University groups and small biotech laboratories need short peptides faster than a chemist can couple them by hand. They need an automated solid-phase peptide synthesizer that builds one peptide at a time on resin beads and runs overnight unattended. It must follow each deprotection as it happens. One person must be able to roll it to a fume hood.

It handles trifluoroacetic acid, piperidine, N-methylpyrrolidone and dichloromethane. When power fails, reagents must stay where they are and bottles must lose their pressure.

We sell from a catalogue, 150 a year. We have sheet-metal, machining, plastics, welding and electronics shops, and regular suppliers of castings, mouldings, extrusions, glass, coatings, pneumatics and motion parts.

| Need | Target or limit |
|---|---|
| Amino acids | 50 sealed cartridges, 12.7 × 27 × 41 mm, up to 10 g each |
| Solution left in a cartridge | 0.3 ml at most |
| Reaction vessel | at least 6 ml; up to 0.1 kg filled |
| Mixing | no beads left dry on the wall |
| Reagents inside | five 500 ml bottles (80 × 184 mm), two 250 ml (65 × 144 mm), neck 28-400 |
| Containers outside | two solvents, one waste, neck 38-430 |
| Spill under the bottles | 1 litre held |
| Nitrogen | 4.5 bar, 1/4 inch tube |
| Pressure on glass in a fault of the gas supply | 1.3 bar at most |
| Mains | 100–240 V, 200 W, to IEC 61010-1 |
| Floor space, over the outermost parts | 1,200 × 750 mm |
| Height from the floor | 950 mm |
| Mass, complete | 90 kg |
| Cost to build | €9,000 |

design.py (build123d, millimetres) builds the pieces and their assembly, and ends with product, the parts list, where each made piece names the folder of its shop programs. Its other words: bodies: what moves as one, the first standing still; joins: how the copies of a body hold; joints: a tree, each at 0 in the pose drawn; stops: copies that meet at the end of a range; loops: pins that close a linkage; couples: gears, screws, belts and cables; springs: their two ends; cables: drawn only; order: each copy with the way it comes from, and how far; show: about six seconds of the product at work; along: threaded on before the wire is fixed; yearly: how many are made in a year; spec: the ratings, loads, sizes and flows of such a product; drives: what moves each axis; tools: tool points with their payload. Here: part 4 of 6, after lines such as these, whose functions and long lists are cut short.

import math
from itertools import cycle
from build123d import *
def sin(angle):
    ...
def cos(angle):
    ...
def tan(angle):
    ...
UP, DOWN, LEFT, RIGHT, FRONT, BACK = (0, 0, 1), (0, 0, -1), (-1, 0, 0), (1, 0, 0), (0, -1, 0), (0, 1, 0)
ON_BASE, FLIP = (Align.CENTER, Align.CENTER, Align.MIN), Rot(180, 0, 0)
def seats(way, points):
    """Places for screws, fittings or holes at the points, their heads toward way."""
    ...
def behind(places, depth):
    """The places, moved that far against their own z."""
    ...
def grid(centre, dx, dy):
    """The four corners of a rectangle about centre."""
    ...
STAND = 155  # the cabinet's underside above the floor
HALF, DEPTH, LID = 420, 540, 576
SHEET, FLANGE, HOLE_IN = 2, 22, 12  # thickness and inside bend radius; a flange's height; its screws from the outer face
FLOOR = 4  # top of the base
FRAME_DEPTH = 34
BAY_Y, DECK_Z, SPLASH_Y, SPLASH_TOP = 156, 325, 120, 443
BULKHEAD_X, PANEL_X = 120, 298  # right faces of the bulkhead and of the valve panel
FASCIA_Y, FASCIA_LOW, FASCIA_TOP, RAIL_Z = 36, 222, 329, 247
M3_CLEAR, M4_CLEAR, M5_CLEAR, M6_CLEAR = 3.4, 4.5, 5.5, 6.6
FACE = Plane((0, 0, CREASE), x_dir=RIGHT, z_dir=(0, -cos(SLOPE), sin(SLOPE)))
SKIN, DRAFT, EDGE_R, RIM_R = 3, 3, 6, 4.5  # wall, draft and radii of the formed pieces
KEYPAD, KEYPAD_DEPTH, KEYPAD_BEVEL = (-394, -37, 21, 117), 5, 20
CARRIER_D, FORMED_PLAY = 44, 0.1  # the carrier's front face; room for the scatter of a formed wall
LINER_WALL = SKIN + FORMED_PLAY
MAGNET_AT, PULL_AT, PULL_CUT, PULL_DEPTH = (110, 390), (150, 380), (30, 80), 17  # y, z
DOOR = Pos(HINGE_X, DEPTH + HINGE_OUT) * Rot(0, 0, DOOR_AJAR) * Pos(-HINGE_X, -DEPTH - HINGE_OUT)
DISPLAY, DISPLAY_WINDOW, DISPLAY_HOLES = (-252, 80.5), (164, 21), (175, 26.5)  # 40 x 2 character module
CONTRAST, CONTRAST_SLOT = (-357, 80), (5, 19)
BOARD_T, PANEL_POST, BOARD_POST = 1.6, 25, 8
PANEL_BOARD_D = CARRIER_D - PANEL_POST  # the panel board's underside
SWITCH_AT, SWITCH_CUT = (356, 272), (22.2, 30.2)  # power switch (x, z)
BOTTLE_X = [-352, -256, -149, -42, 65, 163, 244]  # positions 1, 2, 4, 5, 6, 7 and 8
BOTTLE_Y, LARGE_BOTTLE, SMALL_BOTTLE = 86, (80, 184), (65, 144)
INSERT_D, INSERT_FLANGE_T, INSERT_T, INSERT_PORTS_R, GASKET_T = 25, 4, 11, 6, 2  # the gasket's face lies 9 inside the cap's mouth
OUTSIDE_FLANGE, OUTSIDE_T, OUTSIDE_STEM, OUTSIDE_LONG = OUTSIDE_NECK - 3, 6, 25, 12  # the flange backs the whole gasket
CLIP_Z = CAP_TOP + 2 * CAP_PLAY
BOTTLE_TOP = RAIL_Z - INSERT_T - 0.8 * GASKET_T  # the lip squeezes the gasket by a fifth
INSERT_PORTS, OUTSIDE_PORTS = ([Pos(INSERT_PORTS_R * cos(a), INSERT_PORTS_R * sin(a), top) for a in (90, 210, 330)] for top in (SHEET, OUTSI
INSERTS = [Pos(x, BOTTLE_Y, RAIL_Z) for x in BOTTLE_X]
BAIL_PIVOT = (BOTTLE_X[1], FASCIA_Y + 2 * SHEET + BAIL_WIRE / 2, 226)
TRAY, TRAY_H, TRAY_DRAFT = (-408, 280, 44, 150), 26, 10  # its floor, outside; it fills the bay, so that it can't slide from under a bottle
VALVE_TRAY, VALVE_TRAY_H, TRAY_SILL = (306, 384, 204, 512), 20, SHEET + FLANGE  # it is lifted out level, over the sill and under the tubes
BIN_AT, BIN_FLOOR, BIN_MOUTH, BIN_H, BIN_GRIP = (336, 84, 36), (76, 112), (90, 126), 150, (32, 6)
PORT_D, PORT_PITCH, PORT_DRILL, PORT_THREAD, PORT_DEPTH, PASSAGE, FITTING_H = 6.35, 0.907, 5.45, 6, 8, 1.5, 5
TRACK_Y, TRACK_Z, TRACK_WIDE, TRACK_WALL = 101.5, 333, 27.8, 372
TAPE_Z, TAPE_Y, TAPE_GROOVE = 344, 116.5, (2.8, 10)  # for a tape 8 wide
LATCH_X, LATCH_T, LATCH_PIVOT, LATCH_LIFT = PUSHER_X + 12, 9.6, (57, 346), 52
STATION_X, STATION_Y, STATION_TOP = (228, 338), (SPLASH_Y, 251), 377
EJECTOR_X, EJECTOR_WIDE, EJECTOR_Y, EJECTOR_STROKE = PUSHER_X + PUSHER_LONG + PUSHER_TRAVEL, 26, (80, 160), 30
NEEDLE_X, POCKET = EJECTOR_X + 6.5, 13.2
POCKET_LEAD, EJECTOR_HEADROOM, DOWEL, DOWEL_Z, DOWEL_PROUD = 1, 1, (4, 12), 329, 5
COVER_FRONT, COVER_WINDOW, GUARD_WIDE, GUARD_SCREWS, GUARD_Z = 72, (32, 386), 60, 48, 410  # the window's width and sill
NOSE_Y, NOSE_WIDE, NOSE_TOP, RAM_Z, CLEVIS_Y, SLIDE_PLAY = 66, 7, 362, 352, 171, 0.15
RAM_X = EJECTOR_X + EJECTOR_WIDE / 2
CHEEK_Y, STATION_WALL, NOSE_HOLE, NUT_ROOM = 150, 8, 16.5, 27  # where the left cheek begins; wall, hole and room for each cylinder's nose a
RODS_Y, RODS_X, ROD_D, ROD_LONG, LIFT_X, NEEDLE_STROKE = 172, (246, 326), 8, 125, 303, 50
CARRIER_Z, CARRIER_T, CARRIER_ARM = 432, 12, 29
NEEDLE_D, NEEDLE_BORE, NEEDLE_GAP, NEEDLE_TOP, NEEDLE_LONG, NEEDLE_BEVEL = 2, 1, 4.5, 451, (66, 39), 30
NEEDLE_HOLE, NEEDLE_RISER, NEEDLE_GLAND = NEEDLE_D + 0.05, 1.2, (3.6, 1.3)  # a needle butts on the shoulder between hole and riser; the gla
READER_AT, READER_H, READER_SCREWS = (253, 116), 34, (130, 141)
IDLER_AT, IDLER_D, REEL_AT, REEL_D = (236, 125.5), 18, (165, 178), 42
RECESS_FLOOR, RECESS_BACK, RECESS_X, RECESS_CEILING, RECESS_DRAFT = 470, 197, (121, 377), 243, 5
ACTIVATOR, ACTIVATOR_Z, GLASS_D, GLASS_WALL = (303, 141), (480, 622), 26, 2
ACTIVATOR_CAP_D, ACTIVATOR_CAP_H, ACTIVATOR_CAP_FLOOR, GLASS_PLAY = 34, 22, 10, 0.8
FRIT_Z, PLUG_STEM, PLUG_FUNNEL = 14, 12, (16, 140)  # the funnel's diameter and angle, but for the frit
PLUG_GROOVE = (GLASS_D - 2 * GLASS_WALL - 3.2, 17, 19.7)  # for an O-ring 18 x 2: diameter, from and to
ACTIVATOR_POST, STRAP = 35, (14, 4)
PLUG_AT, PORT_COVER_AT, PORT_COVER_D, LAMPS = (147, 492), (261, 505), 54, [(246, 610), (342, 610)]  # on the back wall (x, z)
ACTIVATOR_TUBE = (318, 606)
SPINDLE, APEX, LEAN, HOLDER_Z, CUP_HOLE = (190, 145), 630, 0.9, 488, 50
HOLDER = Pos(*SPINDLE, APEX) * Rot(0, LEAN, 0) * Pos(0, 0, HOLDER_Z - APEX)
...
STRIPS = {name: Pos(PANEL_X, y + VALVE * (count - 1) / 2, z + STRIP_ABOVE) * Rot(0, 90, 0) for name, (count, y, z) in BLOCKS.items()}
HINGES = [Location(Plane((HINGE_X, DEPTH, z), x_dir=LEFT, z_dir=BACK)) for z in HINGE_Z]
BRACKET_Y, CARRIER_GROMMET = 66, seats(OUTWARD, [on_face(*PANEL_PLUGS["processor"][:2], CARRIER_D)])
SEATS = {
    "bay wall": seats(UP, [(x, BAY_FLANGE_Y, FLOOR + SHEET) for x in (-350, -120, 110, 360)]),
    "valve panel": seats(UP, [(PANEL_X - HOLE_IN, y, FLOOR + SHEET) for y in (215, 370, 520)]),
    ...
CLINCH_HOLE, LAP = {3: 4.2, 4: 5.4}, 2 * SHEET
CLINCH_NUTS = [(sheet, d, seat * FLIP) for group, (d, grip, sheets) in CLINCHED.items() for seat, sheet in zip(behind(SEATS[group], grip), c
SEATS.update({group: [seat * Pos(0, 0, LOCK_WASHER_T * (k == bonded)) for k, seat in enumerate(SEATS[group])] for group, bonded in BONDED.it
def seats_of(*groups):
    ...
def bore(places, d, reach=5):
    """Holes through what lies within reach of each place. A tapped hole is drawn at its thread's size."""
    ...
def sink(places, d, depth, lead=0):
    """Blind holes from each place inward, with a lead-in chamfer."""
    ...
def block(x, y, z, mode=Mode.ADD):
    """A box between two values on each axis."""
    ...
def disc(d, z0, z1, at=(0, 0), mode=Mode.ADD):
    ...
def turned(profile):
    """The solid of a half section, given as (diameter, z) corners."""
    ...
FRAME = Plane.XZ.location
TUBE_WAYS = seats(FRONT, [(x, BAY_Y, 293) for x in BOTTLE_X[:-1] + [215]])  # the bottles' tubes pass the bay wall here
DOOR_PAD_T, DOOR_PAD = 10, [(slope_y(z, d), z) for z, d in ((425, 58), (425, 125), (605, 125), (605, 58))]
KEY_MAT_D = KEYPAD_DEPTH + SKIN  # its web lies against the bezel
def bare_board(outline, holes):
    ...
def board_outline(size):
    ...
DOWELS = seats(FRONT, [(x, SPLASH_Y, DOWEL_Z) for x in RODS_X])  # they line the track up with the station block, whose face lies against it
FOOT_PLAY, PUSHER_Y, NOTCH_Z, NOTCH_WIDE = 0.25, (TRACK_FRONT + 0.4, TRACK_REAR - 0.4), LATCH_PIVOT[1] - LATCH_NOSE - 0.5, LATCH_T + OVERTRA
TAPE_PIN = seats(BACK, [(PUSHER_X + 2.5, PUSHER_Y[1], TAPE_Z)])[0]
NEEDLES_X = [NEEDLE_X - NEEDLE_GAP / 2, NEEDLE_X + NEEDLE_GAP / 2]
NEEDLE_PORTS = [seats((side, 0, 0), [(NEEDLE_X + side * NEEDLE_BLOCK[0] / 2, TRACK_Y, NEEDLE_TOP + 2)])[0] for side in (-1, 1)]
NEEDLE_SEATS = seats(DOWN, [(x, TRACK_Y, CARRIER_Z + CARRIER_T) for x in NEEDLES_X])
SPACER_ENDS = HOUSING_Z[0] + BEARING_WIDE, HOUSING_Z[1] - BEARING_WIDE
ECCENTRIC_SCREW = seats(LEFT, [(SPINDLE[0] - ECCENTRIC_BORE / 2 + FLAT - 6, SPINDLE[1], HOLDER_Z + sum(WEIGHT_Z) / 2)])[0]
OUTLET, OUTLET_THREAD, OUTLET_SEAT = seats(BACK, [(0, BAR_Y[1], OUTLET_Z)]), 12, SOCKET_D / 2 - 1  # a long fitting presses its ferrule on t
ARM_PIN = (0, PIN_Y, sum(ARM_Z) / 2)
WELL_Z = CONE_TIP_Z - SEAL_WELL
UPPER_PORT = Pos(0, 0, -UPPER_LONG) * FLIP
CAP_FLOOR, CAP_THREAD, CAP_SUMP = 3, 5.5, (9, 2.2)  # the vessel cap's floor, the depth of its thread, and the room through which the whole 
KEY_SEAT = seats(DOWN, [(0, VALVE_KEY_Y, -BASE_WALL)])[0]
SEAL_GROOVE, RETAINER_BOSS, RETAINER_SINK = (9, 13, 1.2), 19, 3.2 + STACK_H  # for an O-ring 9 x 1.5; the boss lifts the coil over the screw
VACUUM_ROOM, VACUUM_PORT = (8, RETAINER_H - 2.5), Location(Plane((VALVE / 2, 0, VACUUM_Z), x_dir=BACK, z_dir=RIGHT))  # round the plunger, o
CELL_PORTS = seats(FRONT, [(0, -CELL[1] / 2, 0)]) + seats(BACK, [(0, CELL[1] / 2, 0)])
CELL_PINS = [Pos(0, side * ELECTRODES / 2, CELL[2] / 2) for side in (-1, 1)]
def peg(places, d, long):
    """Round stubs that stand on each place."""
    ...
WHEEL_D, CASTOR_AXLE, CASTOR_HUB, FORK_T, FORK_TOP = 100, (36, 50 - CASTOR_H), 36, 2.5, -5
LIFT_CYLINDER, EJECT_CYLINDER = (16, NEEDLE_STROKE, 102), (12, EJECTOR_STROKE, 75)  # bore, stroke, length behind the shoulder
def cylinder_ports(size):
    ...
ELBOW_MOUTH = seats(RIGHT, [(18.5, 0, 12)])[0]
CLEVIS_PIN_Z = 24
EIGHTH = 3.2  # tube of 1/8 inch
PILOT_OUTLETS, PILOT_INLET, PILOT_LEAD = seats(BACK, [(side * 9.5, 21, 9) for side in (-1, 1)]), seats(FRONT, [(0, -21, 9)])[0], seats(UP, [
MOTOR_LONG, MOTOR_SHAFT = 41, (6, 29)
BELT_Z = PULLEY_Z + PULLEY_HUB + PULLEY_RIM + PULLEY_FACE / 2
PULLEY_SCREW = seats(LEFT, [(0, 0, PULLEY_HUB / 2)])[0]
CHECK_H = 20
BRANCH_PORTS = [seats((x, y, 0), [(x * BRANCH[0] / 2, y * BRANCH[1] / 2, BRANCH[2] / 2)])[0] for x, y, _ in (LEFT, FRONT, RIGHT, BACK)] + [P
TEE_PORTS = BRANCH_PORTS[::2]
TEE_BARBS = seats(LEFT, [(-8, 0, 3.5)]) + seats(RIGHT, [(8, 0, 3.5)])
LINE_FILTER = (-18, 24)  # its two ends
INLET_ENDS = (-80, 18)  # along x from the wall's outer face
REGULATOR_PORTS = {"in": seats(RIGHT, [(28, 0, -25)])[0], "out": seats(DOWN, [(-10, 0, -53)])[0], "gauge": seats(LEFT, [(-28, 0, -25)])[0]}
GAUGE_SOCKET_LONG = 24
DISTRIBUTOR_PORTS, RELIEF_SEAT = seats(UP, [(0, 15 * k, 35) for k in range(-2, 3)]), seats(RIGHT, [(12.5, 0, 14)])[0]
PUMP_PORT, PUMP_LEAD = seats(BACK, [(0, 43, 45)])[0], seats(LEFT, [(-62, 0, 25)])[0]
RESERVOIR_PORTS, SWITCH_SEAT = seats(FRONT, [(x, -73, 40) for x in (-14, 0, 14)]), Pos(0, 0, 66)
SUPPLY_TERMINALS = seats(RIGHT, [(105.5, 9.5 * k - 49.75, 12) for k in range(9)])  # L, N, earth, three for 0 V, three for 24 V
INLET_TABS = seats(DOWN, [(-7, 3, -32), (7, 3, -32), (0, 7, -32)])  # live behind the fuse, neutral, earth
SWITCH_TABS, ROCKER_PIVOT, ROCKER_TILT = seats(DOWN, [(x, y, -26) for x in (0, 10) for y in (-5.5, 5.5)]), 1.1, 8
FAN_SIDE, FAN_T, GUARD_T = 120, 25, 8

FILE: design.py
def make_fan_filter():
    with BuildPart() as guard:
        with BuildSketch():
            RectangleRounded(FAN_SIDE + 4, FAN_SIDE + 4, 8)
            with GridLocations(FAN_HOLES, FAN_HOLES, 2, 2):
                Circle(M4_CLEAR / 2, mode=Mode.SUBTRACT)
            with GridLocations(0, 8, 1, 12):
                Rectangle(94, 5, mode=Mode.SUBTRACT)
        extrude(amount=GUARD_T)
    return guard.part


FAN_WIRE = 1.5


def make_fan_guard():
    with BuildPart() as guard:
        with BuildSketch():
            for radius in range(57, 10, -9):
                Circle(radius)
                Circle(radius - FAN_WIRE, mode=Mode.SUBTRACT)
            for turn in (-45, 45):
                Rectangle(FAN_HOLES / cos(45), FAN_WIRE, rotation=turn)
            with GridLocations(FAN_HOLES, FAN_HOLES, 2, 2):
                Circle(M4_CLEAR / 2 + 2)
                Circle(M4_CLEAR / 2, mode=Mode.SUBTRACT)
        extrude(amount=FAN_WIRE)
    return guard.part


JACK_HOLES = [Pos(side * JACK_SPAN / 2, 0) for side in (-1, 1)]


def make_serial_socket():  # D-sub 9; its flange lies behind the panel, under z = 0
    with BuildPart() as socket:
        block((-15.5, 15.5), (-6.25, 6.25), (-4.5, 0))
        block((-9.5, 9.5), (-5, 5), (-12, -4.5))
        with BuildSketch():
            Trapezoid(16.5, 8, 80)
            fillet(vertices(), 2)
        extrude(amount=6)
        bore(JACK_HOLES, JACK_THREAD[0])
    return socket.part


def make_adapter():  # D-sub 25 gender changer
    with BuildPart() as adapter:
        block((-27.5, 27.5), (-10, 10), (0, 16))
        fillet(adapter.edges().filter_by(Axis.Y), 2)
        with BuildSketch(Plane.XZ):
            with Locations((0, 8)):
                Trapezoid(39, 8.4, 80)
            with Locations((-23.5, 8), (23.5, 8)):
                RegularPolygon(2.7, 6)
        extrude(amount=16, both=True)
    return adapter.part


RING_MOUTH = seats(RIGHT, [(18, 0, 2.5)])[0]


def make_ring_terminal():
    with BuildPart() as terminal:
        disc(8.5, 0, RING_T)
        block((0, 10), (-1.7, 1.7), (0, RING_T))
        peg([RING_MOUTH * Pos(0, 0, -10)], 4.9, 10)
        sink([RING_MOUTH], 2.6, 8)
        disc(4.3, 0, 1, mode=Mode.SUBTRACT)
    return terminal.part


def make_lock_washer():  # DIN 6798 A; its teeth bite through the coat
    with BuildPart() as washer:
        with BuildSketch():
            Circle(4)
            Circle(2.15, mode=Mode.SUBTRACT)
            with PolarLocations(4, 11):
                Rectangle(2, 0.3, mode=Mode.SUBTRACT)
        extrude(amount=LOCK_WASHER_T)
    return washer.part


def make_cable_clip():
    with BuildPart() as clip:
        Box(20, 20, 2, align=ON_BASE)
        block((-4, 4), (-8.5, 8.5), (0, 17))
        block((-4, 4), (-7, 7), (2, 15.5), Mode.SUBTRACT)
    return clip.part


LAMP_BARREL = 24


def make_lamp():
    return turned([(0, -LAMP_BARREL), (12, -LAMP_BARREL), (12, 0), (14, 0), (14, 1.3), (12.6, 2), (8, 2), (6, 3.5), (0, 3.5)])


def make_strip(count, pitch=VALVE):
    """A rail of two-pole sockets, one for each coil, wired to one harness."""
    half = pitch * count / 2 + STRIP
    with BuildPart() as strip:
        block((-STRIP / 2, STRIP / 2), (-half, half), (0, STRIP))
        sink(seats(DOWN, [(0, side * (half - STRIP / 2), 0) for side in (-1, 1)]), 3, 8)
        sink([Pos(0, pitch * (k - (count - 1) / 2), STRIP) for k in range(count)], 4, 2)
    return strip.part


def make_plug(ways):
    """A keyed header of 2.5 mm pitch with its plug."""
    with BuildPart() as plug:
        Box(PLUG_PITCH * ways + 2.4, 5.75, 7, align=ON_BASE)
        Box(PLUG_PITCH * ways + 0.4, 4.1, PLUG_H, align=ON_BASE)
    return plug.part


def make_power_plug():
    """A locking header of 3.96 mm pitch with its plug."""
    with BuildPart() as plug:
        Box(POWER_PITCH * POWER_WAYS, 8.5, 11, align=ON_BASE)
        Box(POWER_PITCH * POWER_WAYS, 6.8, POWER_PLUG_H, align=ON_BASE)
    return plug.part


DISPLAY_PLUG = seats(DOWN, [(-78, 0, -PLUG_H)])[0]


def make_display():
    with BuildPart() as display:
        add(bare_board(board_outline((182, 33.5)), grid((0, 0), *DISPLAY_HOLES)))
        Box(162.4, 23, 10, align=ON_BASE)
        with Locations(DISPLAY_PLUG.position):
            Box(5, 20, PLUG_H, align=ON_BASE)
    return display.part


def make_contrast_slider():
    with BuildPart() as slider:
        Box(9, 30, 6, align=ON_BASE)
        Box(3, 4, PANEL_BOARD_D - BOARD_T - 2, align=ON_BASE)
    return slider.part


# ---- Where every copy stands, in the cabinet's frame
HERE = [Pos()]


def faced(x, s, d):
    return FACE.location * Pos(x, s, -d)


def upward(points):
    return seats(UP, points)


BLOCK_AT = {name: Pos(BLOCK_X, y, z) for name, (_, y, z) in BLOCKS.items()}
BLOCK_PORTS = {name: [[place * port for port in VALVE_PORTS] for place in row] for name, row in VALVES.items()}  # own line, left, right
SEATS["valves"] = [place * Pos(x, y, RETAINER_Z + RETAINER_H - RETAINER_SINK + STACK_H) for place in ALL_VALVES for x, y in VALVE_SCREWS]
SEATS["board screws"], SEATS["panel screws"] = behind(SEATS["boards"], -BOARD_POST - BOARD_T), behind(SEATS["panel"], -PANEL_POST - BOARD_T)
SEATS["holder"], SEATS["door screws"] = [HOLDER * seat for seat in SEATS["foot"]], [DOOR * seat for seat in SEATS["door"]]
CAP_PORTS = [[place * port for port in ports] for places, ports in ((INSERTS, INSERT_PORTS), (OUTSIDE_INSERTS, OUTSIDE_PORTS)) for place in places]
ACTIVATOR_CAPS = [Pos(*ACTIVATOR, ACTIVATOR_Z[0]), Pos(*ACTIVATOR, ACTIVATOR_Z[1]) * Rot(0, 180, 0)]
LOWER_SOCKET_AT, UPPER_SOCKET_AT = HOLDER * Pos(0, 0, FOOT_T), HOLDER * Pos(0, 0, ARM_Z[0]) * FLIP
REAR_PORTS = {side: [WASTE_AT * port for port in ports] for side, ports in WASTE_PORTS.items()}
CELL_ENDS = [Pos(CELL_AT) * port for port in CELL_PORTS]
PORTS = {
    **{name: [port for valve in row for port in valve] for name, row in BLOCK_PORTS.items()},
    "rail": [port for cap in CAP_PORTS[:len(INSERTS)] for port in cap], **{f"cap {k}": cap for k, cap in enumerate(CAP_PORTS[len(INSERTS):])},
    **{name: [port for side in ("front", "back", "taps") for port in holes[side]] for name, holes in GAS.items()}, "waste": [port for row in REAR_PORTS.values() for port in row], "cell": CELL_ENDS,
    "activator": [cap * FLIP for cap in ACTIVATOR_CAPS], "needles": NEEDLE_PORTS,
    **{f"{name} {k}": [place * port for port in ports] for name, places, ports in (("branch", BRANCHES, BRANCH_PORTS), ("tee", TEES, TEE_PORTS)) for k, place in enumerate(places, 1)},
}
PLUGGED = [port for row in BLOCK_PORTS.values() for port in (row[0][1], row[-1][1 + len(row) % 2])] + [CAP_PORTS[k][2] for k in (1, 8, 9)]
PLUGGED += [GAS["press"]["back"][k] for k in (0, 3, 4)] + GAS["vent"]["taps"][:-1] + [GAS["acid"]["back"][1], GAS["acid"]["taps"][1]]
WIDE = REAR_PORTS["outer"] + CAP_PORTS[7] + CAP_PORTS[8][:2] + CAP_PORTS[9][:2] + [GAS["press"]["taps"][0], GAS["acid"]["back"][0]]
WIDE += REAR_PORTS["inner"][:2] + [valve[0] for valve in BLOCK_PORTS["A"][1:3]]  # the vessel's washes come through wide tube
REAGENT_CAPS = [CAP_PORTS[k] for k in (0, 2, 3, 4, 5, 6)]
CHECKED = [cap[1] for cap in REAGENT_CAPS] + REAR_PORTS["inner"][2:4]  # gas goes in through these, so that no bottle's vapour reaches another
VENTED = [cap[2] for cap in REAGENT_CAPS] + REAR_PORTS["bottom"][1:3]  # and out through these, which open from the bottles' side, to the vent valves
VENTED += [GAS["acid"]["front"][1]]  # the acid's stands behind its vent valve, as one tube carries that bottle's gas both ways
GUARDED = [GAS["press"]["taps"][1], GAS["acid"]["front"][0]]  # a safety valve behind each regulator keeps the inlet's pressure off the glass
GUARDED += GAS["vent"]["back"][:BOTTLE_LINES]  # and one ahead of each vent valve but the acid's relieves what builds up in the bottles themselves
GAS_VALVES = [seat for holes in GAS.values() for seat in holes["valves"]]
BOTTLE_VENTS = GAS["vent"]["valves"][:BOTTLE_LINES] + GAS["acid"]["valves"][1:]  # open at rest: without power the bottles lose their pressure

LIFT_AT, EJECT_AT = Pos(LIFT_X, RODS_Y, DECK_Z), Location(Plane((RAM_X, STATION_Y[1], RAM_Z), x_dir=RIGHT, z_dir=FRONT))
LIFT_ELBOWS = [Location(Plane((LIFT_AT * port).position, x_dir=DOWN, z_dir=BACK)) for port in cylinder_ports(LIFT_CYLINDER)]
EJECT_ELBOWS = [Location(Plane((EJECT_AT * port).position, x_dir=LEFT, z_dir=UP)) for port in cylinder_ports(EJECT_CYLINDER)]
COUPLING_LONG = 30
COUPLING_AT, CLEVIS_AT = Pos(LIFT_X, RODS_Y, CARRIER_Z - COUPLING_LONG), Location(Plane((RAM_X, CLEVIS_Y + CLEVIS_PIN_Z, RAM_Z), x_dir=RIGHT, z_dir=FRONT))
BUSHES = {"upper": upward([(x, RODS_Y, STATION_TOP) for x in RODS_X]), "lower": seats(DOWN, [(x, RODS_Y, DECK_Z) for x in RODS_X])}
LATCH_AT = Location(Plane((LATCH_X, *LATCH_PIVOT), x_dir=BACK, z_dir=RIGHT))
BEARINGS = upward([(*SPINDLE, HOUSING_Z[0]), (*SPINDLE, SPACER_ENDS[1])])
SET_SCREWS = [Pos(*SPINDLE, PULLEY_Z) * PULLEY_SCREW * Pos(0, 0, SPINDLE_D / 2 - FLAT + 6), ECCENTRIC_SCREW]
TOP_BEARING = Pos(SPINDLE[0], SPINDLE[1] + PIN_Y, APEX)
VESSEL_CAPS = [HOLDER * Pos(0, 0, VESSEL_ENDS[0]), HOLDER * Pos(0, 0, VESSEL_ENDS[1]) * FLIP]
GLASS_AT = ACTIVATOR_CAPS[0] * Pos(0, 0, ACTIVATOR_CAP_FLOOR + GLASS_PLAY)
LAMPS_AT, FILTERS_AT = seats(FRONT, [(x, RECESS_BACK, z) for x, z in LAMPS]), seats(RIGHT, [(PANEL_X, y, z) for y, z in FILTERS])
GAS_INLET_AT = seats(LEFT, [(-HALF, *GAS_INLET)])[0]
PANEL_NUTS = {"lamps": [place * Pos(0, 0, -LINER_WALL) * FLIP for place in LAMPS_AT], "filters": [place * Pos(0, 0, -SHEET) * FLIP for place in FILTERS_AT], "inlet": [GAS_INLET_AT * Pos(0, 0, -SHEET) * FLIP]}
GROMMETS = {"Deck": upward([(*at, DECK_Z) for at in DECK_GROMMETS.values()]), "Bulkhead": seats(RIGHT, [(BULKHEAD_X, y, z) for y, z in BULKHEAD_GROMMETS.values()]), "Carrier": CARRIER_GROMMET, "Bay wall": TUBE_WAYS}


def on_rear(at, out=0):
    return Location(Plane((at[0], DEPTH + out, at[1]), x_dir=LEFT, z_dir=BACK))


REGULATORS_AT, GAUGE_SOCKETS = [on_rear(at, -SHEET) for at in REGULATORS], [on_rear(at, -SHEET) * FLIP for at in GAUGES]
SWITCH = Location(Plane((SWITCH_AT[0], FASCIA_Y, SWITCH_AT[1]), x_dir=UP, z_dir=FRONT))
STUDS = {name: [head.location] for name, (_, head, _) in EARTH_STUDS.items()}
RINGS = {name: [Location(Plane(head.offset(SHEET + LOCK_WASHER_T + k * RING_T).origin, x_dir=points, z_dir=head.z_dir)) for k, points in enumerate(ways)] for name, (_, head, ways) in EARTH_STUDS.items()}
LOCK_WASHERS = {**{f"earth {name}": behind(stud, -SHEET) for name, stud in STUDS.items()}, "supply": behind(SEATS["supply"], LOCK_WASHER_T), **{group: behind([SEATS[group][k]], LOCK_WASHER_T) for group, k in BONDED.items()}}
CLINCHES = [(sheet, d, DOOR * place if sheet == "Door" else place) for sheet, d, place in CLINCH_NUTS]
NUTS = {name: [place * FLIP for place in behind(SEATS[name], grip)] for name, grip in (("fan", GUARD_T + SHEET + FAN_T + FAN_WIRE), ("port cover", 1 + LINER_WALL))}
NUTS.update({name: SEATS[name] for name in ("mounts below", "mounts above")}, **{f"earth {name}": behind(row[-1:], -RING_T) for name, row in RINGS.items()})
BOARD_TOP = BOARD_Z + BOARD_T
BOARD_PLUGS = {
    "Processor board-1": {name: (Pos(*PROCESSOR_AT, BOARD_TOP) * Pos(x, y), ways) for name, (x, y, ways) in PROCESSOR_PLUGS.items()},
    **{f"Driver board-{k}": {name: (Pos(*at, BOARD_TOP) * Pos(x, y), ways) for name, (x, y, ways) in DRIVER_PLUGS.items()} for k, at in enumerate(DRIVERS_AT, 1)},
    "Amplifier board-1": {name: (Pos(*AMPLIFIER_AT, BOARD_TOP) * Pos(x, y), ways) for name, (x, y, ways) in AMPLIFIER_PLUGS.items()},
    "Panel board-1": {name: (faced(x, s, PANEL_BOARD_D) * FLIP, ways) for name, (x, s, ways) in PANEL_PLUGS.items()},
}
PLUG_NAMES = {POWER_WAYS: "Power plug", **{ways: f"Plug {ways}-way" for ways in (3, 4, 5, 6, 7, 8, 9, 10, 14)}}
CART_MIDDLE = CART_Z + CART_TUBE[1] / 2

SCREWS = {  # each size, and the seats that take it. Every thread on the vortexer, the cart's nuts, the set screws and the shoulder screws are set with medium threadlocker
    "Button screw M3x6": ("door screws", "board screws", "panel screws", "guard"), "Button screw M3x8": ("liner", "port cover", "strips", "gas strip", "hinge"), "Button screw M4x6": ("magnet", "guideway", "bracket", "supply"),
    "Button screw M4x8": ("bay wall", "valve panel", "rail", "chute", "bin shelf", "deck", "roof", "left wall", "right wall", "carrier", "bulkhead", "shelf", "rear", "rear inside", "lid rear", "lid side", "units"),
    "Button screw M4x10": ("station", "cover", "cell", "waste"), "Button screw M4x12": ("frame", "bezel", "bezel right"), "Button screw M4x40": ("fan", "manifolds"), "Button screw M5x10": ("blocks",), "Button screw M6x40": ("cart",),
    "Black screw M3x6": ("fascia",), "Black screw M3x12": ("bail",), "Cap screw M3x10": ("motor", "housing", "front rail"), "Cap screw M3x12": ("clamp",), "Cap screw M3x25": ("end block", "pilots", "needle block", "branch"), "Cap screw M3x30": ("valves", "caps"),
    "Cap screw M3x40": ("reader",), "Cap screw M4x16": ("holder",), "Cap screw M4x20": ("upright",), "Cap screw M4x50": ("activator",), "Cap screw M6x20": ("lift",),
}


def among(place, places):
    return any(place is other for other in places)


def both_ends(cylinder_at, size):
    return [cylinder_at, cylinder_at * Pos(0, 0, -size[2]) * Rot(0, 180, 0)]


PLACES = {
    **dict.fromkeys(("Base", "Left wall", "Right wall", "Rear panel", "Bay wall", "Deck", "Shelf roof", "Bulkhead", "Valve panel", "Carrier", "Fascia", "Bottle rail", "Bin shelf", "Chute", "Lid", "Hood", "Guideway", "Guideway bracket", "Pusher",
                     "End block", "Station block", "Ejector", "Station cover", "Front rail", "Needle carrier", "Needle block", "Vortexer shelf", "Vortexer plate", "Upright"), HERE),
    **{name: seats_of(*groups) for name, groups in SCREWS.items()},
    **{f"Clinch nut M{size}": [place for _, d, place in CLINCHES if d == size] for size in CLINCH_HOLE},
    # covers and keypad
    "Bezel": [FACE.location], "Liner": [FACE.location], "Lower frame": [FRAME], "Floor collar": [Pos(*SPINDLE, RECESS_FLOOR)],
    **{name: [Pos(sum(floor[:2]) / 2, sum(floor[2:]) / 2, FLOOR) * FLIP] for name, floor in (("Tray", TRAY), ("Valve tray", VALVE_TRAY))},
    "Door pull": [DOOR * Plane.YZ.offset(HALF).location * Pos(*PULL_AT)], "Switch boot": [SWITCH],
    "Bezel boss": behind(SEATS["bezel"], CARRIER_D + SHEET - SKIN) + behind(SEATS["bezel right"], CARRIER_D + 2 * SHEET - SKIN), "Frame boss": behind(SEATS["frame"], FRAME_DEPTH + SHEET - SKIN),
    "Door": [DOOR], "Door pad": [DOOR * Plane.YZ.offset(HALF - SHEET - DOOR_PAD_T).location], "Frame leaf": HINGES, "Door leaf": [DOOR * place for place in HINGES], "Door magnet": [SEATS["magnet"][0] * Pos(0, 0, -SHEET) * FLIP],
    "Overlay": [faced(0, 0, KEYPAD_DEPTH)], "Display window": [faced(*DISPLAY, KEYPAD_DEPTH)], "Key mat": [faced(0, 0, KEY_MAT_D)], "Display": [faced(*DISPLAY, PANEL_BOARD_D)], "Panel board": [faced(0, 0, PANEL_BOARD_D)],
    "Contrast slider": [faced(*CONTRAST, PANEL_BOARD_D - BOARD_T)], "Panel standoff": SEATS["panel"], "Switch housing": [SWITCH], "Rocker": [SWITCH * Pos(0, 0, ROCKER_PIVOT) * Rot(0, -ROCKER_TILT, 0)],
    "Foot": upward([(x, y, SHEET) for x, y in FEET]), "Grommet": [place for row in GROMMETS.values() for place in row],
    # bottles
    "Bottle cap": behind(INSERTS, INSERT_FLANGE_T), "Cap insert": INSERTS, "Bottle gasket": behind(INSERTS, INSERT_T + GASKET_T), "Inlet filter": INLET_FILTERS, "Cable tie": [Pos(TIE_AT)],
    "Outside cap": OUTSIDE_CAPS, "Outside insert": OUTSIDE_INSERTS, "Outside gasket": behind(OUTSIDE_INSERTS, OUTSIDE_T + GASKET_T),
    "Insert circlip": behind(OUTSIDE_INSERTS, -CLIP_Z), "Large bottle": upward([(x, BOTTLE_Y, BOTTLE_TOP) for x in BOTTLE_X[:5]]), "Small bottle": upward([(x, BOTTLE_Y, BOTTLE_TOP) for x in BOTTLE_X[5:]]),
    "Bail": [Pos(BAIL_PIVOT)], "Bail block": [Pos(BAIL_PIVOT)], "Bin": [Pos(BIN_AT)], "Adapter": [Pos(ADAPTER_AT) * Rot(0, 0, 4)],
    # cartridge feed
    "Tape pin": behind([TAPE_PIN], PUSHER_Y[1] - TAPE_Y), "Dowel": behind(DOWELS, DOWEL[1] - DOWEL_PROUD), "Needle guard": [Plane.XZ.offset(-COVER_FRONT).location * Pos(NEEDLE_X, GUARD_Z)], "Cylinder nut": behind([LIFT_AT, EJECT_AT], -STATION_WALL),
    "Latch": [LATCH_AT], "Latch screw": behind([LATCH_AT], 0.2), "Tape idler": [Pos(*IDLER_AT, TRACK_Z)], "Idler screw": [Pos(*IDLER_AT, TRACK_Z)], "Reel post": [Pos(*REEL_AT, DECK_Z)], "Reel drum": [Pos(*REEL_AT, DECK_Z)],
    "Reader": [Pos(*READER_AT, TRACK_Z)], "Cartridge": [Pos(NEEDLE_X, TRACK_Y, TRACK_Z)], "Lift cylinder": [LIFT_AT], "Lift rod": [LIFT_AT * Pos(0, 0, NEEDLE_STROKE)], "Lift switch": both_ends(LIFT_AT, LIFT_CYLINDER),
    "Eject cylinder": [EJECT_AT], "Eject rod": [EJECT_AT * Pos(0, 0, EJECTOR_STROKE)], "Eject switch": both_ends(EJECT_AT, EJECT_CYLINDER), "Throttle elbow": LIFT_ELBOWS + EJECT_ELBOWS, "Pilot valve": PILOTS,
    "Coupling nut": [COUPLING_AT], "Clevis": [CLEVIS_AT], "Clevis pin": [Pos(RAM_X, CLEVIS_Y, RAM_Z + 6)], "Guide bush": BUSHES["upper"] + BUSHES["lower"],
    "Thin nut M6": [COUPLING_AT * FLIP, CLEVIS_AT * FLIP, Pos(*REEL_AT, DECK_Z - SHEET) * FLIP, *seats(FRONT, [(SPINDLE[0], UPRIGHT_PAD_Y, APEX)])],

    "Guide rod": upward([(x, RODS_Y, CARRIER_Z + CARRIER_T - ROD_LONG) for x in RODS_X]), "Needle seal": behind(NEEDLE_SEATS, NEEDLE_GLAND[1] / 2), "Long needle": [Pos(NEEDLES_X[0], TRACK_Y, NEEDLE_TOP)], "Short needle": [Pos(NEEDLES_X[1], TRACK_Y, NEEDLE_TOP)],
    "Needle clamp": [Location(Plane((NEEDLE_X, TRACK_Y - NEEDLE_D / 2, CARRIER_Z + CARRIER_T / 2), x_dir=RIGHT, z_dir=FRONT))],
    # vortexer and vessels
    "Rubber mount": upward([(x, y, SHELF_Z) for x, y in MOUNTS]), "Motor": [Pos(*MOTOR_AT, PLATE_Z)], "Motor shaft": [Pos(*MOTOR_AT, PLATE_Z)], "Motor pulley": [Pos(*MOTOR_AT, PULLEY_Z)], "Spindle pulley": [Pos(*SPINDLE, PULLEY_Z)],
    "Belt": [Pos(*SPINDLE, BELT_Z)], "Set screw M3x4": [Pos(*MOTOR_AT, PULLEY_Z) * PULLEY_SCREW * Pos(0, 0, MOTOR_SHAFT[0] / 2 - FLAT + 4)], "Set screw M4x6": SET_SCREWS,
    "Spindle housing": [Pos(*SPINDLE)], "Spindle": [Pos(*SPINDLE)], "Spindle spacer": [Pos(*SPINDLE)], "Spindle bearing inner": BEARINGS, "Spindle bearing outer": BEARINGS, "Shim": [Pos(*SPINDLE, HOUSING_Z[1])],
    **dict.fromkeys(("Eccentric", "Drive cup", "Holder foot", "Holder bar", "Clamp arm"), [HOLDER]), **dict.fromkeys(("Cup bearing inner", "Cup bearing outer"), [HOLDER * Pos(0, 0, JOURNAL_Z[0])]),
    "Arm pin": [HOLDER * seats(RIGHT, [(-BAR_WIDE / 2, *ARM_PIN[1:])])[0]], "Clamp spring": [HOLDER * Pos(0, SPRING_Y, SPRING_Z[0])], "Set screw M10x6": [HOLDER * Pos(0, SPRING_Y, BAR_TOP)],
    "Splash ring": [HOLDER * Pos(0, 0, SPLASH_RING_Z)], "Top spacer": [HOLDER * Pos(0, PIN_Y, BAR_TOP)], "Top pin": [HOLDER * Pos(0, PIN_Y, BAR_TOP)], "Rod end": [TOP_BEARING], "Rod end ball": [TOP_BEARING], "Lower socket": [LOWER_SOCKET_AT], "Upper socket": [UPPER_SOCKET_AT],
    "Vessel seal": behind([LOWER_SOCKET_AT, UPPER_SOCKET_AT], -WELL_Z - SEAL_WELL / 2), "Black fitting": [UPPER_SOCKET_AT * UPPER_PORT], "Long fitting": [HOLDER * OUTLET[0]],
    "Vessel cap": VESSEL_CAPS, "Vessel filter": behind(VESSEL_CAPS, -CAP_FLOOR), "Reaction vessel": behind(VESSEL_CAPS[:1], -CAP_FLOOR - FILTER_T),
    "Activator cap": ACTIVATOR_CAPS, "Activator plug": ACTIVATOR_CAPS, "Activator seal": behind(ACTIVATOR_CAPS, -sum(PLUG_GROOVE[1:]) / 2), "Activator glass": [GLASS_AT], "Frit": [GLASS_AT * Pos(0, 0, FRIT_Z)],
    "Activator strap": [Location(Plane((ACTIVATOR[0], RECESS_BACK - ACTIVATOR_POST, sum(ACTIVATOR_Z) / 2), x_dir=UP, z_dir=FRONT))],
    "Activator spacer": behind(SEATS["activator"], LINER_WALL + ACTIVATOR_POST), "Lamp": LAMPS_AT, "Panel nut": [place for row in PANEL_NUTS.values() for place in row],
    "Hole plug": seats(FRONT, [(PLUG_AT[0], RECESS_BACK, PLUG_AT[1])]), "Port cover": behind(SEATS["port cover"], 1),
    # valves, gas and vacuum
    **{f"Valve base {name}": [place] for name, place in BLOCK_AT.items()}, "Valve body": ALL_VALVES, "Valve dowel": [place * KEY_SEAT * FLIP for place in ALL_VALVES], "Diaphragm": behind(ALL_VALVES, -VALVE_H), "Retainer": behind(ALL_VALVES, -RETAINER_Z),
    "Valve seal": behind(ALL_VALVES, -RETAINER_Z - SEAL_GROOVE[2] / 2), "Plunger": behind(ALL_VALVES, -RETAINER_Z), "Solenoid": behind(ALL_VALVES, -RETAINER_Z - RETAINER_H),
    "Spring stack": behind(SEATS["valves"], STACK_H), "Block standoff": behind(SEATS["blocks"], SHEET + BLOCK_POST), "Vacuum tee": [place * Pos(0, 0, RETAINER_Z) * VACUUM_PORT for place in ALL_VALVES], "Strip 12-way": [GAS_STRIP], "Strip 11-way": [STRIPS["A"]], "Strip 8-way": [STRIPS["B"]], "Strip 4-way": [STRIPS["C"]],
    "Fitting": [port for row in PORTS.values() for port in row if not among(port, PLUGGED + WIDE + GUARDED + CHECKED + VENTED)], "Wide fitting": WIDE, "Check valve": CHECKED, "Vent check valve": VENTED,
    "Gas branch": BRANCHES, "Gas tee": TEES, "Port plug": PLUGGED, "Safety valve": GUARDED, "Line filter": FILTERS_AT,
    "Cell body": [Pos(CELL_AT)], "Electrode": [Pos(CELL_AT) * pin for pin in CELL_PINS], "Waste manifold": [WASTE_AT], "Gas manifold": [MANIFOLDS[name][1] for name in ("press", "vent")], "Acid manifold": [MANIFOLDS["acid"][1]],
    "Gas valve": [seat for seat in GAS_VALVES if not among(seat, BOTTLE_VENTS)], "Vent valve": BOTTLE_VENTS, "Gallery plug": [seat for holes in GAS.values() for seat in holes["ends"]],
    "Gas inlet": [GAS_INLET_AT], "Regulator": REGULATORS_AT, "Ring nut": [on_rear(at) for at in REGULATORS], "Gauge": [on_rear(at) for at in GAUGES], "Gauge socket": GAUGE_SOCKETS,
    "Distributor": [Pos(DISTRIBUTOR_AT)], "Relief valve": [Pos(DISTRIBUTOR_AT) * RELIEF_SEAT], "Vacuum pump": [Pos(PUMP_AT)], "Reservoir": [Pos(RESERVOIR_AT)], "Vacuum switch": [Pos(RESERVOIR_AT) * SWITCH_SEAT],
    # electrics
    **dict.fromkeys(("Power supply", "Terminal cover"), [Pos(SUPPLY_AT)]), **dict.fromkeys(("Mains inlet", "Inlet boot"), [on_rear(INLET_AT)]),
    "Serial socket": [on_rear(SERIAL_AT, -SHEET)], "Jack post": SEATS["serial"], "Ring terminal": [ring for row in RINGS.values() for ring in row],
    "Earth stud": [stud for stud, in STUDS.values()], "Cable clip": [Location(Plane((x, FASCIA_Y + SHEET, MAINS_RUN[1] + 1.5 * MAINS_PITCH), x_dir=RIGHT, z_dir=BACK)) for x in CLIPS_X], "Fan frame": [on_rear(FAN_AT, -SHEET - FAN_T)],
    "Fan rotor": [on_rear(FAN_AT, -SHEET - FAN_T)], "Fan filter": [on_rear(FAN_AT)], "Fan guard": [on_rear(FAN_AT, -SHEET - FAN_T) * FLIP], "Lock washer": [place for row in LOCK_WASHERS.values() for place in row],
    "Nut M4": [place for name, row in NUTS.items() if name != "port cover" for place in row], "Nut M3": NUTS["port cover"],
    "Processor board": [Pos(*PROCESSOR_AT, BOARD_Z)], "Driver board": upward([(*at, BOARD_Z) for at in DRIVERS_AT]), "Amplifier board": [Pos(*AMPLIFIER_AT, BOARD_Z)], "Board standoff": behind(SEATS["boards"], SHEET),
    **{name: [place for plugs in BOARD_PLUGS.values() for place, count in plugs.values() if count == ways] for ways, name in PLUG_NAMES.items()},
    # cart
    "Cart spacer": behind(SEATS["cart"], SHEET + CART_SPACER[1]), "Nut M6": [place * FLIP for place in behind(SEATS["cart"], FLOOR - CART_Z)], "Stem cap": upward([(CART_X[1], y, CART_Z + CART_TUBE[1]) for y in CART_Y]),
    "Cart rail": behind(CART_RAILS, -CART_MIDDLE), "Cart tie": [Pos(x, sum(CART_Y) / 2, CART_MIDDLE) * Rot(0, 0, 90) for x in CART_X], "Cart bush": upward([(x, y, CART_Z) for x in CART_X for y in CART_Y]),
    "Castor head": CASTORS, "Castor fork": CASTORS, "Castor wheel": [place * Pos(CASTOR_AXLE[0], 0, CASTOR_AXLE[1]) * Rot(90, 0, 0) for place in CASTORS],
}


def placed(name, piece):
    return [Pos(0, 0, STAND) * place * piece for place in PLACES[name]]


def copies(*names, at=None):
    """The names of these pieces' copies; with at, of those that stand on one of its places."""
    return [f"{name}-{k}" for name in names for k, place in enumerate(PLACES[name], 1) if at is None or among(place, at)]


def screws(*groups):
    return copies(*SCREWS, at=seats_of(*groups))


def place_of(copy):
    name, k = copy.rsplit("-", 1)
    return PLACES[name][int(k) - 1]


def way(place):
    return [round(value, 4) for value in Plane(place).z_dir]


def point(place):
    """A place or a point of the cabinet, measured from the floor."""
    x, y, z = place.position if isinstance(place, Location) else place
    return [round(x, 3), round(y, 3), round(z + STAND, 3)]


def X(value=None):
    """A straight run along x to that value, or to the cable's end; Y and Z likewise."""
    return {0: value}


def Y(value=None):
    return {1: value}


def Z(value=None):
    return {2: value}


def to(*corner):
    return dict(enumerate(corner))


def cable(kind, start, end, *runs, on="frame", radius=0, lead=None):
    """Leaves start along its z, follows the runs with round corners, and enters end. It starts on the body on; a body's name among the runs hands it over."""
    d, finish = kind
    lead = lead or 3.1 * d
    last = (end * Pos(0, 0, lead)).position
    corners = [(on, start.position), (on, (start * Pos(0, 0, lead)).position)]
    for run in runs:
        if isinstance(run, str):
            on = run
        else:
            corners.append((on, Vector([value if axis not in run else tuple(last)[axis] if run[axis] is None else run[axis] for axis, value in enumerate(corners[-1][1])])))
    corners += [(on, last), (on, end.position)]
    kept = corners[:1]
    for (body, corner), (_, ahead) in zip(corners[1:], corners[2:]):
        if (corner - kept[-1][1]).cross(ahead - corner).length > 0.5:
            kept.append((body, corner))
    kept.append(corners[-1])
    legs = [b - a for (_, a), (_, b) in zip(kept, kept[1:])]
    room = [leg.length / (1 + (0 < k < len(legs) - 1)) for k, leg in enumerate(legs)]
    through = [(*kept[0], legs[0])]
    for k, (body, corner) in enumerate(kept[1:-1]):
        back = min(max(radius, lead) * tan(legs[k].get_angle(legs[k + 1]) / 2), room[k], room[k + 1])
        through += [(body, corner - legs[k].normalized() * back, legs[k]), (body, corner + legs[k + 1].normalized() * back, legs[k + 1])]
    through.append((*kept[-1], legs[-1]))
    apart = [step for step, before in zip(through, [None] + through) if not before or (step[1] - before[1]).length > 0.5]
    return {"d": d, "finish": finish, "through": [[body, point(at), [round(value, 4) for value in heading.normalized()]] for body, at, heading in apart]}


def pair(start, end, *runs):
    """Both leads of a load or a switch, side by side."""
    middle, d = cable(TWIN, start, end, *runs)["through"], TWIN[0] / 2

    def lead(shift):
        return [[body, [round(value + shift * (0 < k < len(middle) - 1 or not along), 3) for value, along in zip(at, heading)], heading] for k, (body, at, heading) in enumerate(middle)]

    return [{"d": d, "finish": finish, "through": lead(side * d / 2)} for side, (_, finish) in ((1, PLUS), (-1, MINUS))]


def spliced(first, second):
    """One tube that runs on, straight through what lies between the two."""
    return {**first, "through": first["through"] + second["through"]}


def out(place, far=FITTING_H):
    """The mouth of the fitting, plug or coil that stands on place."""
    return place * Pos(0, 0, far)


def facing(direction, *at):
    return seats(direction, [at])[0]


TUBE, BLACK_TUBE, WIDE_TUBE, AIR_TUBE = (1.6, "#dfe6dc plastic"), (1.6, "black plastic"), (EIGHTH, "#dfe6dc plastic"), (4, "blue plastic")
LIVE, NEUTRAL, EARTH, PLUS, MINUS = ((2.5, f"{colour} plastic") for colour in ("brown", "blue", "green", "red", "black"))
LEAD, TWIN, HARNESS, TAPE = (1.2, "grey plastic"), (2, "black plastic"), (3.5, "grey plastic"), (0.1, "steel")


def liquid_tubes():
    """Block A: gas, solvents 10 and 9, bottles 1 to 6, transfer, the vessel's foot, waste. Block B: gas, solvents 10 and 9, bottles 7 and 8, needle, the activator's foot, transfer.
    Block C: gas, solvent 10, the vessel's head, waste."""
    a, b, c = ([out(valve[0]) for valve in BLOCK_PORTS[name]] for name in "ABC")
    slot_a, slot_b, slot_c = (z - SLOT_BELOW for _, _, z in BLOCKS.values())
    inner, top, bottom = ([out(port) for port in REAR_PORTS[side]] for side in ("inner", "top", "bottom"))
    bottles = [facing(UP, x, BOTTLE_Y + INSERT_PORTS_R, BOTTLE_TOP + 5 - size[1]) for x, size in zip(BOTTLE_X, [LARGE_BOTTLE] * 5 + [SMALL_BOTTLE] * 2)]  # each tube begins at its bottle's floor
    into, beyond = ([out(place, end) * turn for place in FILTERS_AT] for end, turn in zip(LINE_FILTER[::-1], (Pos(), FLIP)))
    return [
        *[cable(TUBE, out(row[k][2 - k % 2]), out(row[k + 1][2 - k % 2])) for row in BLOCK_PORTS.values() for k in range(len(row) - 1)],  # the common line, from valve to valve
        *[cable(TUBE, bottles[k], a[3 + k], Z(286), Y(174 + 3 * k), Z(slot_a + 4), X(250 - 4 * k), Y(), X()) for k in range(5)],
        cable(TUBE, bottles[5], b[3], Z(286), Y(186), Z(slot_b + 4), X(228), Y(), X()), cable(TUBE, bottles[6], b[4], Z(290), X(TUBE_WAYS[-1].position.X), Y(190), Z(slot_b + 8), X(240), Y(), Z(slot_b - 3), X()),
        cable(WIDE_TUBE, inner[0], a[1], Y(496), Z(130), X(190), Z(slot_a), Y(), X()), cable(TUBE, bottom[0], b[1], Z(slot_b), Y(505), X(208), Y(), X()), cable(TUBE, top[0], c[1], Z(292), Y(512), X(226), Y(), Z(slot_c + 5), X()),
        cable(WIDE_TUBE, inner[1], a[2], Y(492), Z(126), X(198), Z(slot_a), Y(), X()), cable(TUBE, top[1], b[2], Z(288), Y(515), X(220), Z(slot_b), Y(), X()),
        cable(TUBE, a[8], b[7], Z(slot_a + 5), X(386), Z(188), Y(), X()),
        cable(TUBE, a[10], inner[4], Z(slot_a), X(244), Z(), X()), cable(TUBE, c[3], top[2], Z(slot_c), X(), Y()),
        cable(TUBE, b[5], into[0], Z(192), X(362), Y(), Z()), cable(TUBE, b[6], into[1], Z(184), X(368), Y(), Z()), cable(TUBE, a[9], into[2], Z(slot_a + 5), X(386), Y(), Z()),
        cable(TUBE, out(NEEDLE_PORTS[0]), beyond[0], X(242), Y(190), X(NEEDLES_X[0]), "frame", Y(215), Z(400), Y(265), Z(440), Y(392), Z(), Y(), on="needles", radius=6),
        cable(TUBE, beyond[1], out(PORTS["activator"][0]), X(258), Y(400), Z(459), Y(300), X(), Y()),
        cable(TUBE, beyond[2], out(CELL_ENDS[1]), X(266), Z(), X()),
        cable(TUBE, out(PLACES["Long fitting"][0]), out(CELL_ENDS[0]), "frame", to(SPINDLE[0], UPRIGHT_Y + UPRIGHT_T, HOLDER_Z + OUTLET_Z), Y(384), X(), Z(), on="holder"),
        cable(BLACK_TUBE, out(PLACES["Black fitting"][0]), c[2], Z(630), "frame", X(214), Y(226), Z(560), Y(), Z(slot_c - 4), X(), on="arm"),
    ]


def gas_tubes():
    """Five lines have a valve that presses and one that vents: bottles 1, 4, 5 and 6; bottles 7 and 8; the outside bottles; the short needle; the activator's head. The acid bottle has its own pair.
    Every other bottle has a branch that brings gas through a check valve, and one that takes it away through another."""
    press, vent, acid = ({side: [out(port) for port in row] for side, row in holes.items()} for holes in GAS.values())
    gas_in, gas_out, inner, bottom = ([out(port, CHECK_H if among(port, CHECKED + VENTED) else FITTING_H) for port in row]
                                      for row in ([cap[1] for cap in CAP_PORTS], [cap[2] for cap in CAP_PORTS], REAR_PORTS["inner"], REAR_PORTS["bottom"]))
    feed, drain, small, outside = ([out(port) for port in PORTS[name]] for name in ("branch 1", "branch 2", "tee 1", "tee 2"))
    up_to_cap, last_way = (Y(200), Z(296), Y()), TUBE_WAYS[-1].position.X
    taps = [Pos(DISTRIBUTOR_AT) * port for port in DISTRIBUTOR_PORTS]
    upper, lower = ({name: place * port for name, port in REGULATOR_PORTS.items()} for place in REGULATORS_AT)
    lift, eject = ([place * ELBOW_MOUTH for place in row] for row in (LIFT_ELBOWS, EJECT_ELBOWS))
    first, second = ([place * port for port in PILOT_OUTLETS] for place in PILOTS)
    slot_a, slot_b, slot_c = (z - SLOT_BELOW for _, _, z in BLOCKS.values())
    a, b, c = (out(row[0][0]) for row in BLOCK_PORTS.values())
    return [
        cable(AIR_TUBE, out(GAS_INLET_AT, -INLET_ENDS[1]) * FLIP, taps[2], X(DECK_GROMMETS["gas"][0]), Z(280), to(None, None, 280)),
        cable(AIR_TUBE, taps[3], upper["in"], Z(), Y()),
        cable(AIR_TUBE, taps[4], lower["in"], Z(), Y()),
        *[cable(AIR_TUBE, ports["gauge"], out(socket, GAUGE_SOCKET_LONG), X(-246), Y(470), X()) for ports, socket in zip((upper, lower), GAUGE_SOCKETS)],
        cable(WIDE_TUBE, upper["out"], acid["back"][0], Y(460), Z(90), Y(), X(-240), Z()), cable(WIDE_TUBE, lower["out"], press["taps"][0], Y(462), X(), Z()),
        cable(AIR_TUBE, taps[1], PILOTS[0] * PILOT_INLET, Z(200), X(), Y()), cable(AIR_TUBE, taps[0], PILOTS[1] * PILOT_INLET, Z(210), X(156), Z(452), Y(), X()),
        cable(AIR_TUBE, first[0], lift[0], Z(420), X(176), Z(280), Y(), X()), cable(AIR_TUBE, first[1], lift[1], Z(426), X(184), Z(190), Y(), X()),
        cable(AIR_TUBE, second[0], eject[0], Z(540), X(236), Z(), Y()), cable(AIR_TUBE, second[1], eject[1], Z(546), X(241), Z(), Y()),
        *[cable(TUBE, start, end) for start, end in zip(press["front"][BOTTLE_LINES:], vent["back"][BOTTLE_LINES:])],
        cable(TUBE, acid["taps"][0], gas_in[1], X(), *up_to_cap), cable(TUBE, out(GAS["acid"]["front"][1], CHECK_H), bottom[3], X(-150), Y(376), Z(132), Y(480), X(), Y()),
        # gas to the bottles
        cable(TUBE, press["front"][0], feed[4], Y(392), Z(50), X(-156), Y(276), X(-200), Y(), X()),
        cable(TUBE, feed[0], gas_in[0], X(-246), Z(30), X(), *up_to_cap), cable(TUBE, feed[1], gas_in[2], Y(200), X(), *up_to_cap),
        cable(TUBE, feed[2], gas_in[3], X(-186), Z(84), X(), *up_to_cap), cable(TUBE, feed[3], gas_in[4], Y(264), Z(90), X(), *up_to_cap),
        cable(TUBE, press["front"][1], gas_in[5], Y(392), Z(44), X(22), Z(94), Y(208), X(), Z(296), Y()), cable(TUBE, press["back"][1], gas_in[6], Y(448), Z(114), X(last_way - 3), *up_to_cap, X()),
        cable(TUBE, press["front"][2], inner[2], Y(386), Z(38), X(46), Z(150), X(), Y(484), Z()), cable(TUBE, press["back"][2], inner[3], Y(452), Z(146), X(), Y(484), Z()),
        # and from them to the vent
        cable(TUBE, drain[0], gas_out[0], X(-160), Z(70), Y(222), X(), *up_to_cap), cable(TUBE, drain[1], gas_out[2], Y(200), X(), *up_to_cap),
        cable(TUBE, drain[2], gas_out[3], X(), *up_to_cap), cable(TUBE, drain[3], gas_out[4], Y(268), Z(78), X(), *up_to_cap), cable(TUBE, drain[4], vent["front"][0], Z(44), X(), Y(262), Z()),
        cable(TUBE, small[0], gas_out[5], X(-10), Z(104), X(), *up_to_cap), cable(TUBE, small[1], gas_out[6], X(50), Z(98), Y(214), X(last_way + 3), Z(299), Y(94), X(), Y()),
        cable(TUBE, small[2], vent["front"][1], Z(44), Y(260), X(), Z()),
        cable(TUBE, outside[0], bottom[1], X(-10), Z(70), Y(), X()), cable(TUBE, outside[1], bottom[2], X(50), Z(60), Y(), X()), cable(TUBE, outside[2], vent["front"][2], Z(54), X(36), Y(272), X(), Z()),
        cable(TUBE, vent["taps"][-1], inner[5], Y(335), X(40), Z(140), X(), Y(484), Z()),
        cable(TUBE, out(NEEDLE_PORTS[1]), vent["front"][3], X(291), Y(190), X(NEEDLES_X[1]), "frame", Y(215), Z(400), Y(265), Z(440), Y(380), Z(156), X(), Y(250), Z(), on="needles", radius=6),
        cable(TUBE, out(PORTS["activator"][1]), vent["front"][4], Z(633), X(ACTIVATOR_TUBE[0]), Y(176), Z(ACTIVATOR_TUBE[1]), Y(226), Z(552), X(250), Y(390), Z(160), X(), Y(246), Z()),
        cable(TUBE, press["taps"][4], a, Y(452), Z(118), X(184), Z(slot_a), Y(), X()), cable(TUBE, press["taps"][3], b, Y(458), Z(120), X(204), Z(slot_b - 4), Y(), X()),
        cable(TUBE, press["taps"][2], c, Y(464), Z(124), X(216), Z(300), Y(), Z(slot_c), X()),
    ]


def vacuum_tubes():
    """A ring from the reservoir past every valve of the three blocks."""
    tees = {name: [[place * Pos(0, 0, RETAINER_Z) * VACUUM_PORT * barb for barb in TEE_BARBS] for place in row] for name, row in VALVES.items()}
    front, rear = ({name: row[end][end] for name, row in tees.items()} for end in (0, -1))
    tank = [Pos(RESERVOIR_AT) * port for port in RESERVOIR_PORTS]
    slot_a, _, slot_c = (z - SLOT_BELOW for _, _, z in BLOCKS.values())
    return [
        cable(WIDE_TUBE, Pos(PUMP_AT) * PUMP_PORT, tank[1]), *[cable(WIDE_TUBE, tee[1], following[0], lead=2) for row in tees.values() for tee, following in zip(row, row[1:])],
        cable(WIDE_TUBE, tank[2], rear["A"], Y(325), X(180), Z(70), Y(487.5), X(270), Z(slot_a), X(388), Y(520), Z(), X()), cable(WIDE_TUBE, front["A"], front["B"], Y(192), Z()),
        cable(WIDE_TUBE, rear["B"], front["C"], Y(440), Z(312), Y(384), Z()), cable(WIDE_TUBE, rear["C"], tank[0], Y(528), Z(slot_c), X(320), Y(501), X(232), Z(110), Y(330), X(), Z()),
    ]


def outside_tubes():
    """From the rear panel up to the lid, where they lie in a coil, and on to the three caps. The solvents' tubes run on through their caps; the waste cap's third tube hangs at the rear, for the fume hood."""
    ports, (waste, ten, nine) = [out(port) for port in REAR_PORTS["outer"]], ([out(port) for port in cap] for cap in CAP_PORTS[len(INSERTS):])
    dips = [place * OUTSIDE_PORTS[0] * Pos(0, 0, -OUTSIDE_LONG - OUTSIDE_T - GASKET_T) * FLIP for place in OUTSIDE_INSERTS[1:]]

    def loop(k):
        return Y(DEPTH + 34 - 4 * k), X(345 - 5 * k), Z(LID + 8 + 4 * k), to(410 - 2 * k, 535 - 4 * k, 585 + 4 * k), to(472 - 4 * k, 440, 585 + 5 * k)

    def tied(k):
        (x, y, z), turn = TIE_AT, 360 * TIED.index(k) / len(TIED)
        return to(x + TIE_RING * sin(turn), y + 25, z - TIE_RING * cos(turn)), Y(y - 25)

    tens = [cable(WIDE_TUBE, ports[k], end, *loop(k), *tied(k), "insert 1", radius=70) for k, end in ((0, ten[0]), (2, ten[1]))]
    nines = [cable(WIDE_TUBE, ports[k], end, *loop(k), to(445 - 3 * k, 390, None), "insert 2", radius=70) for k, end in ((1, nine[0]), (3, nine[1]))]
    return [
        spliced(tens[0], cable(WIDE_TUBE, dips[0], INLET_FILTERS[0], "frame", to(322, 398, 600), to(312, 460, 592), to(335, None, None), on="insert 1", radius=50)), tens[1],
        spliced(nines[0], cable(WIDE_TUBE, dips[1], INLET_FILTERS[1], "frame", to(346, 448, 600), to(332, None, None), on="insert 2", radius=50)), nines[1],
        *[cable(WIDE_TUBE, start, end, *loop(k), *tied(k), to(400, 318, 590 + 4 * k), to(335, 322, 586 + 5 * k), to(None, 345, None), "insert 0", radius=70)
          for k, start, end in zip((4, 5, 6), ports[4:] + [facing(UP, 315, DEPTH + 10, 380)], waste[2:] + waste[:2])],
    ]

def mains_wires():
    """Inlet, switch and supply, and the earth wires. The deck joins the inlet's stud to the star, from which the supply and each panel that carries a mains part have their own wire."""
    supply, inlet, switch = ([place * tab for tab in tabs] for place, tabs in ((Pos(SUPPLY_AT), SUPPLY_TERMINALS), (on_rear(INLET_AT), INLET_TABS), (SWITCH, SWITCH_TABS)))
    rings = {name: [ring * RING_MOUTH for ring in row] for name, row in RINGS.items()}
    x, y = DECK_GROMMETS["mains"]

    def to_switch(k):
        step = MAINS_PITCH * k
        return X(x - 4 + step), Y(y - 4 + step), Z(MAINS_RUN[1] + step), Y(MAINS_RUN[0] + step), X(312 + step), Y(84 + step), Z(), X()

    return [
        cable(LIVE, inlet[0], switch[0], Y(470), *to_switch(1)), cable(NEUTRAL, inlet[1], switch[1], Y(480), *to_switch(0)),
        cable(LIVE, supply[0], switch[2], X(-156), Y(358), Z(388), *to_switch(3)), cable(NEUTRAL, supply[1], switch[3], X(-152), Y(355), Z(385), *to_switch(2)),
        cable(EARTH, inlet[2], rings["inlet"][0], Y(488), X(-310), Y(), Z()), cable(EARTH, rings["star"][0], supply[2], Y(345), X(-146), to(-146, None, None)),
        cable(EARTH, rings["star"][1], rings["rear"][0], X(), Z(380), Y()), cable(EARTH, rings["star"][2], rings["lid"][0], X(-315), Z(), Y()),
        cable(EARTH, rings["star"][3], rings["fascia"][0], Y(170), Z(350), to(x + 4, y - 4, 350), Z(308), Y(84), X(), Z()),
        cable(EARTH, rings["bay"][0], rings["rail"][0], Y(180), Z(356), to(x - 4, y + 4, 356), Z(285), to(None, y + 4, 270), Z()),
    ]
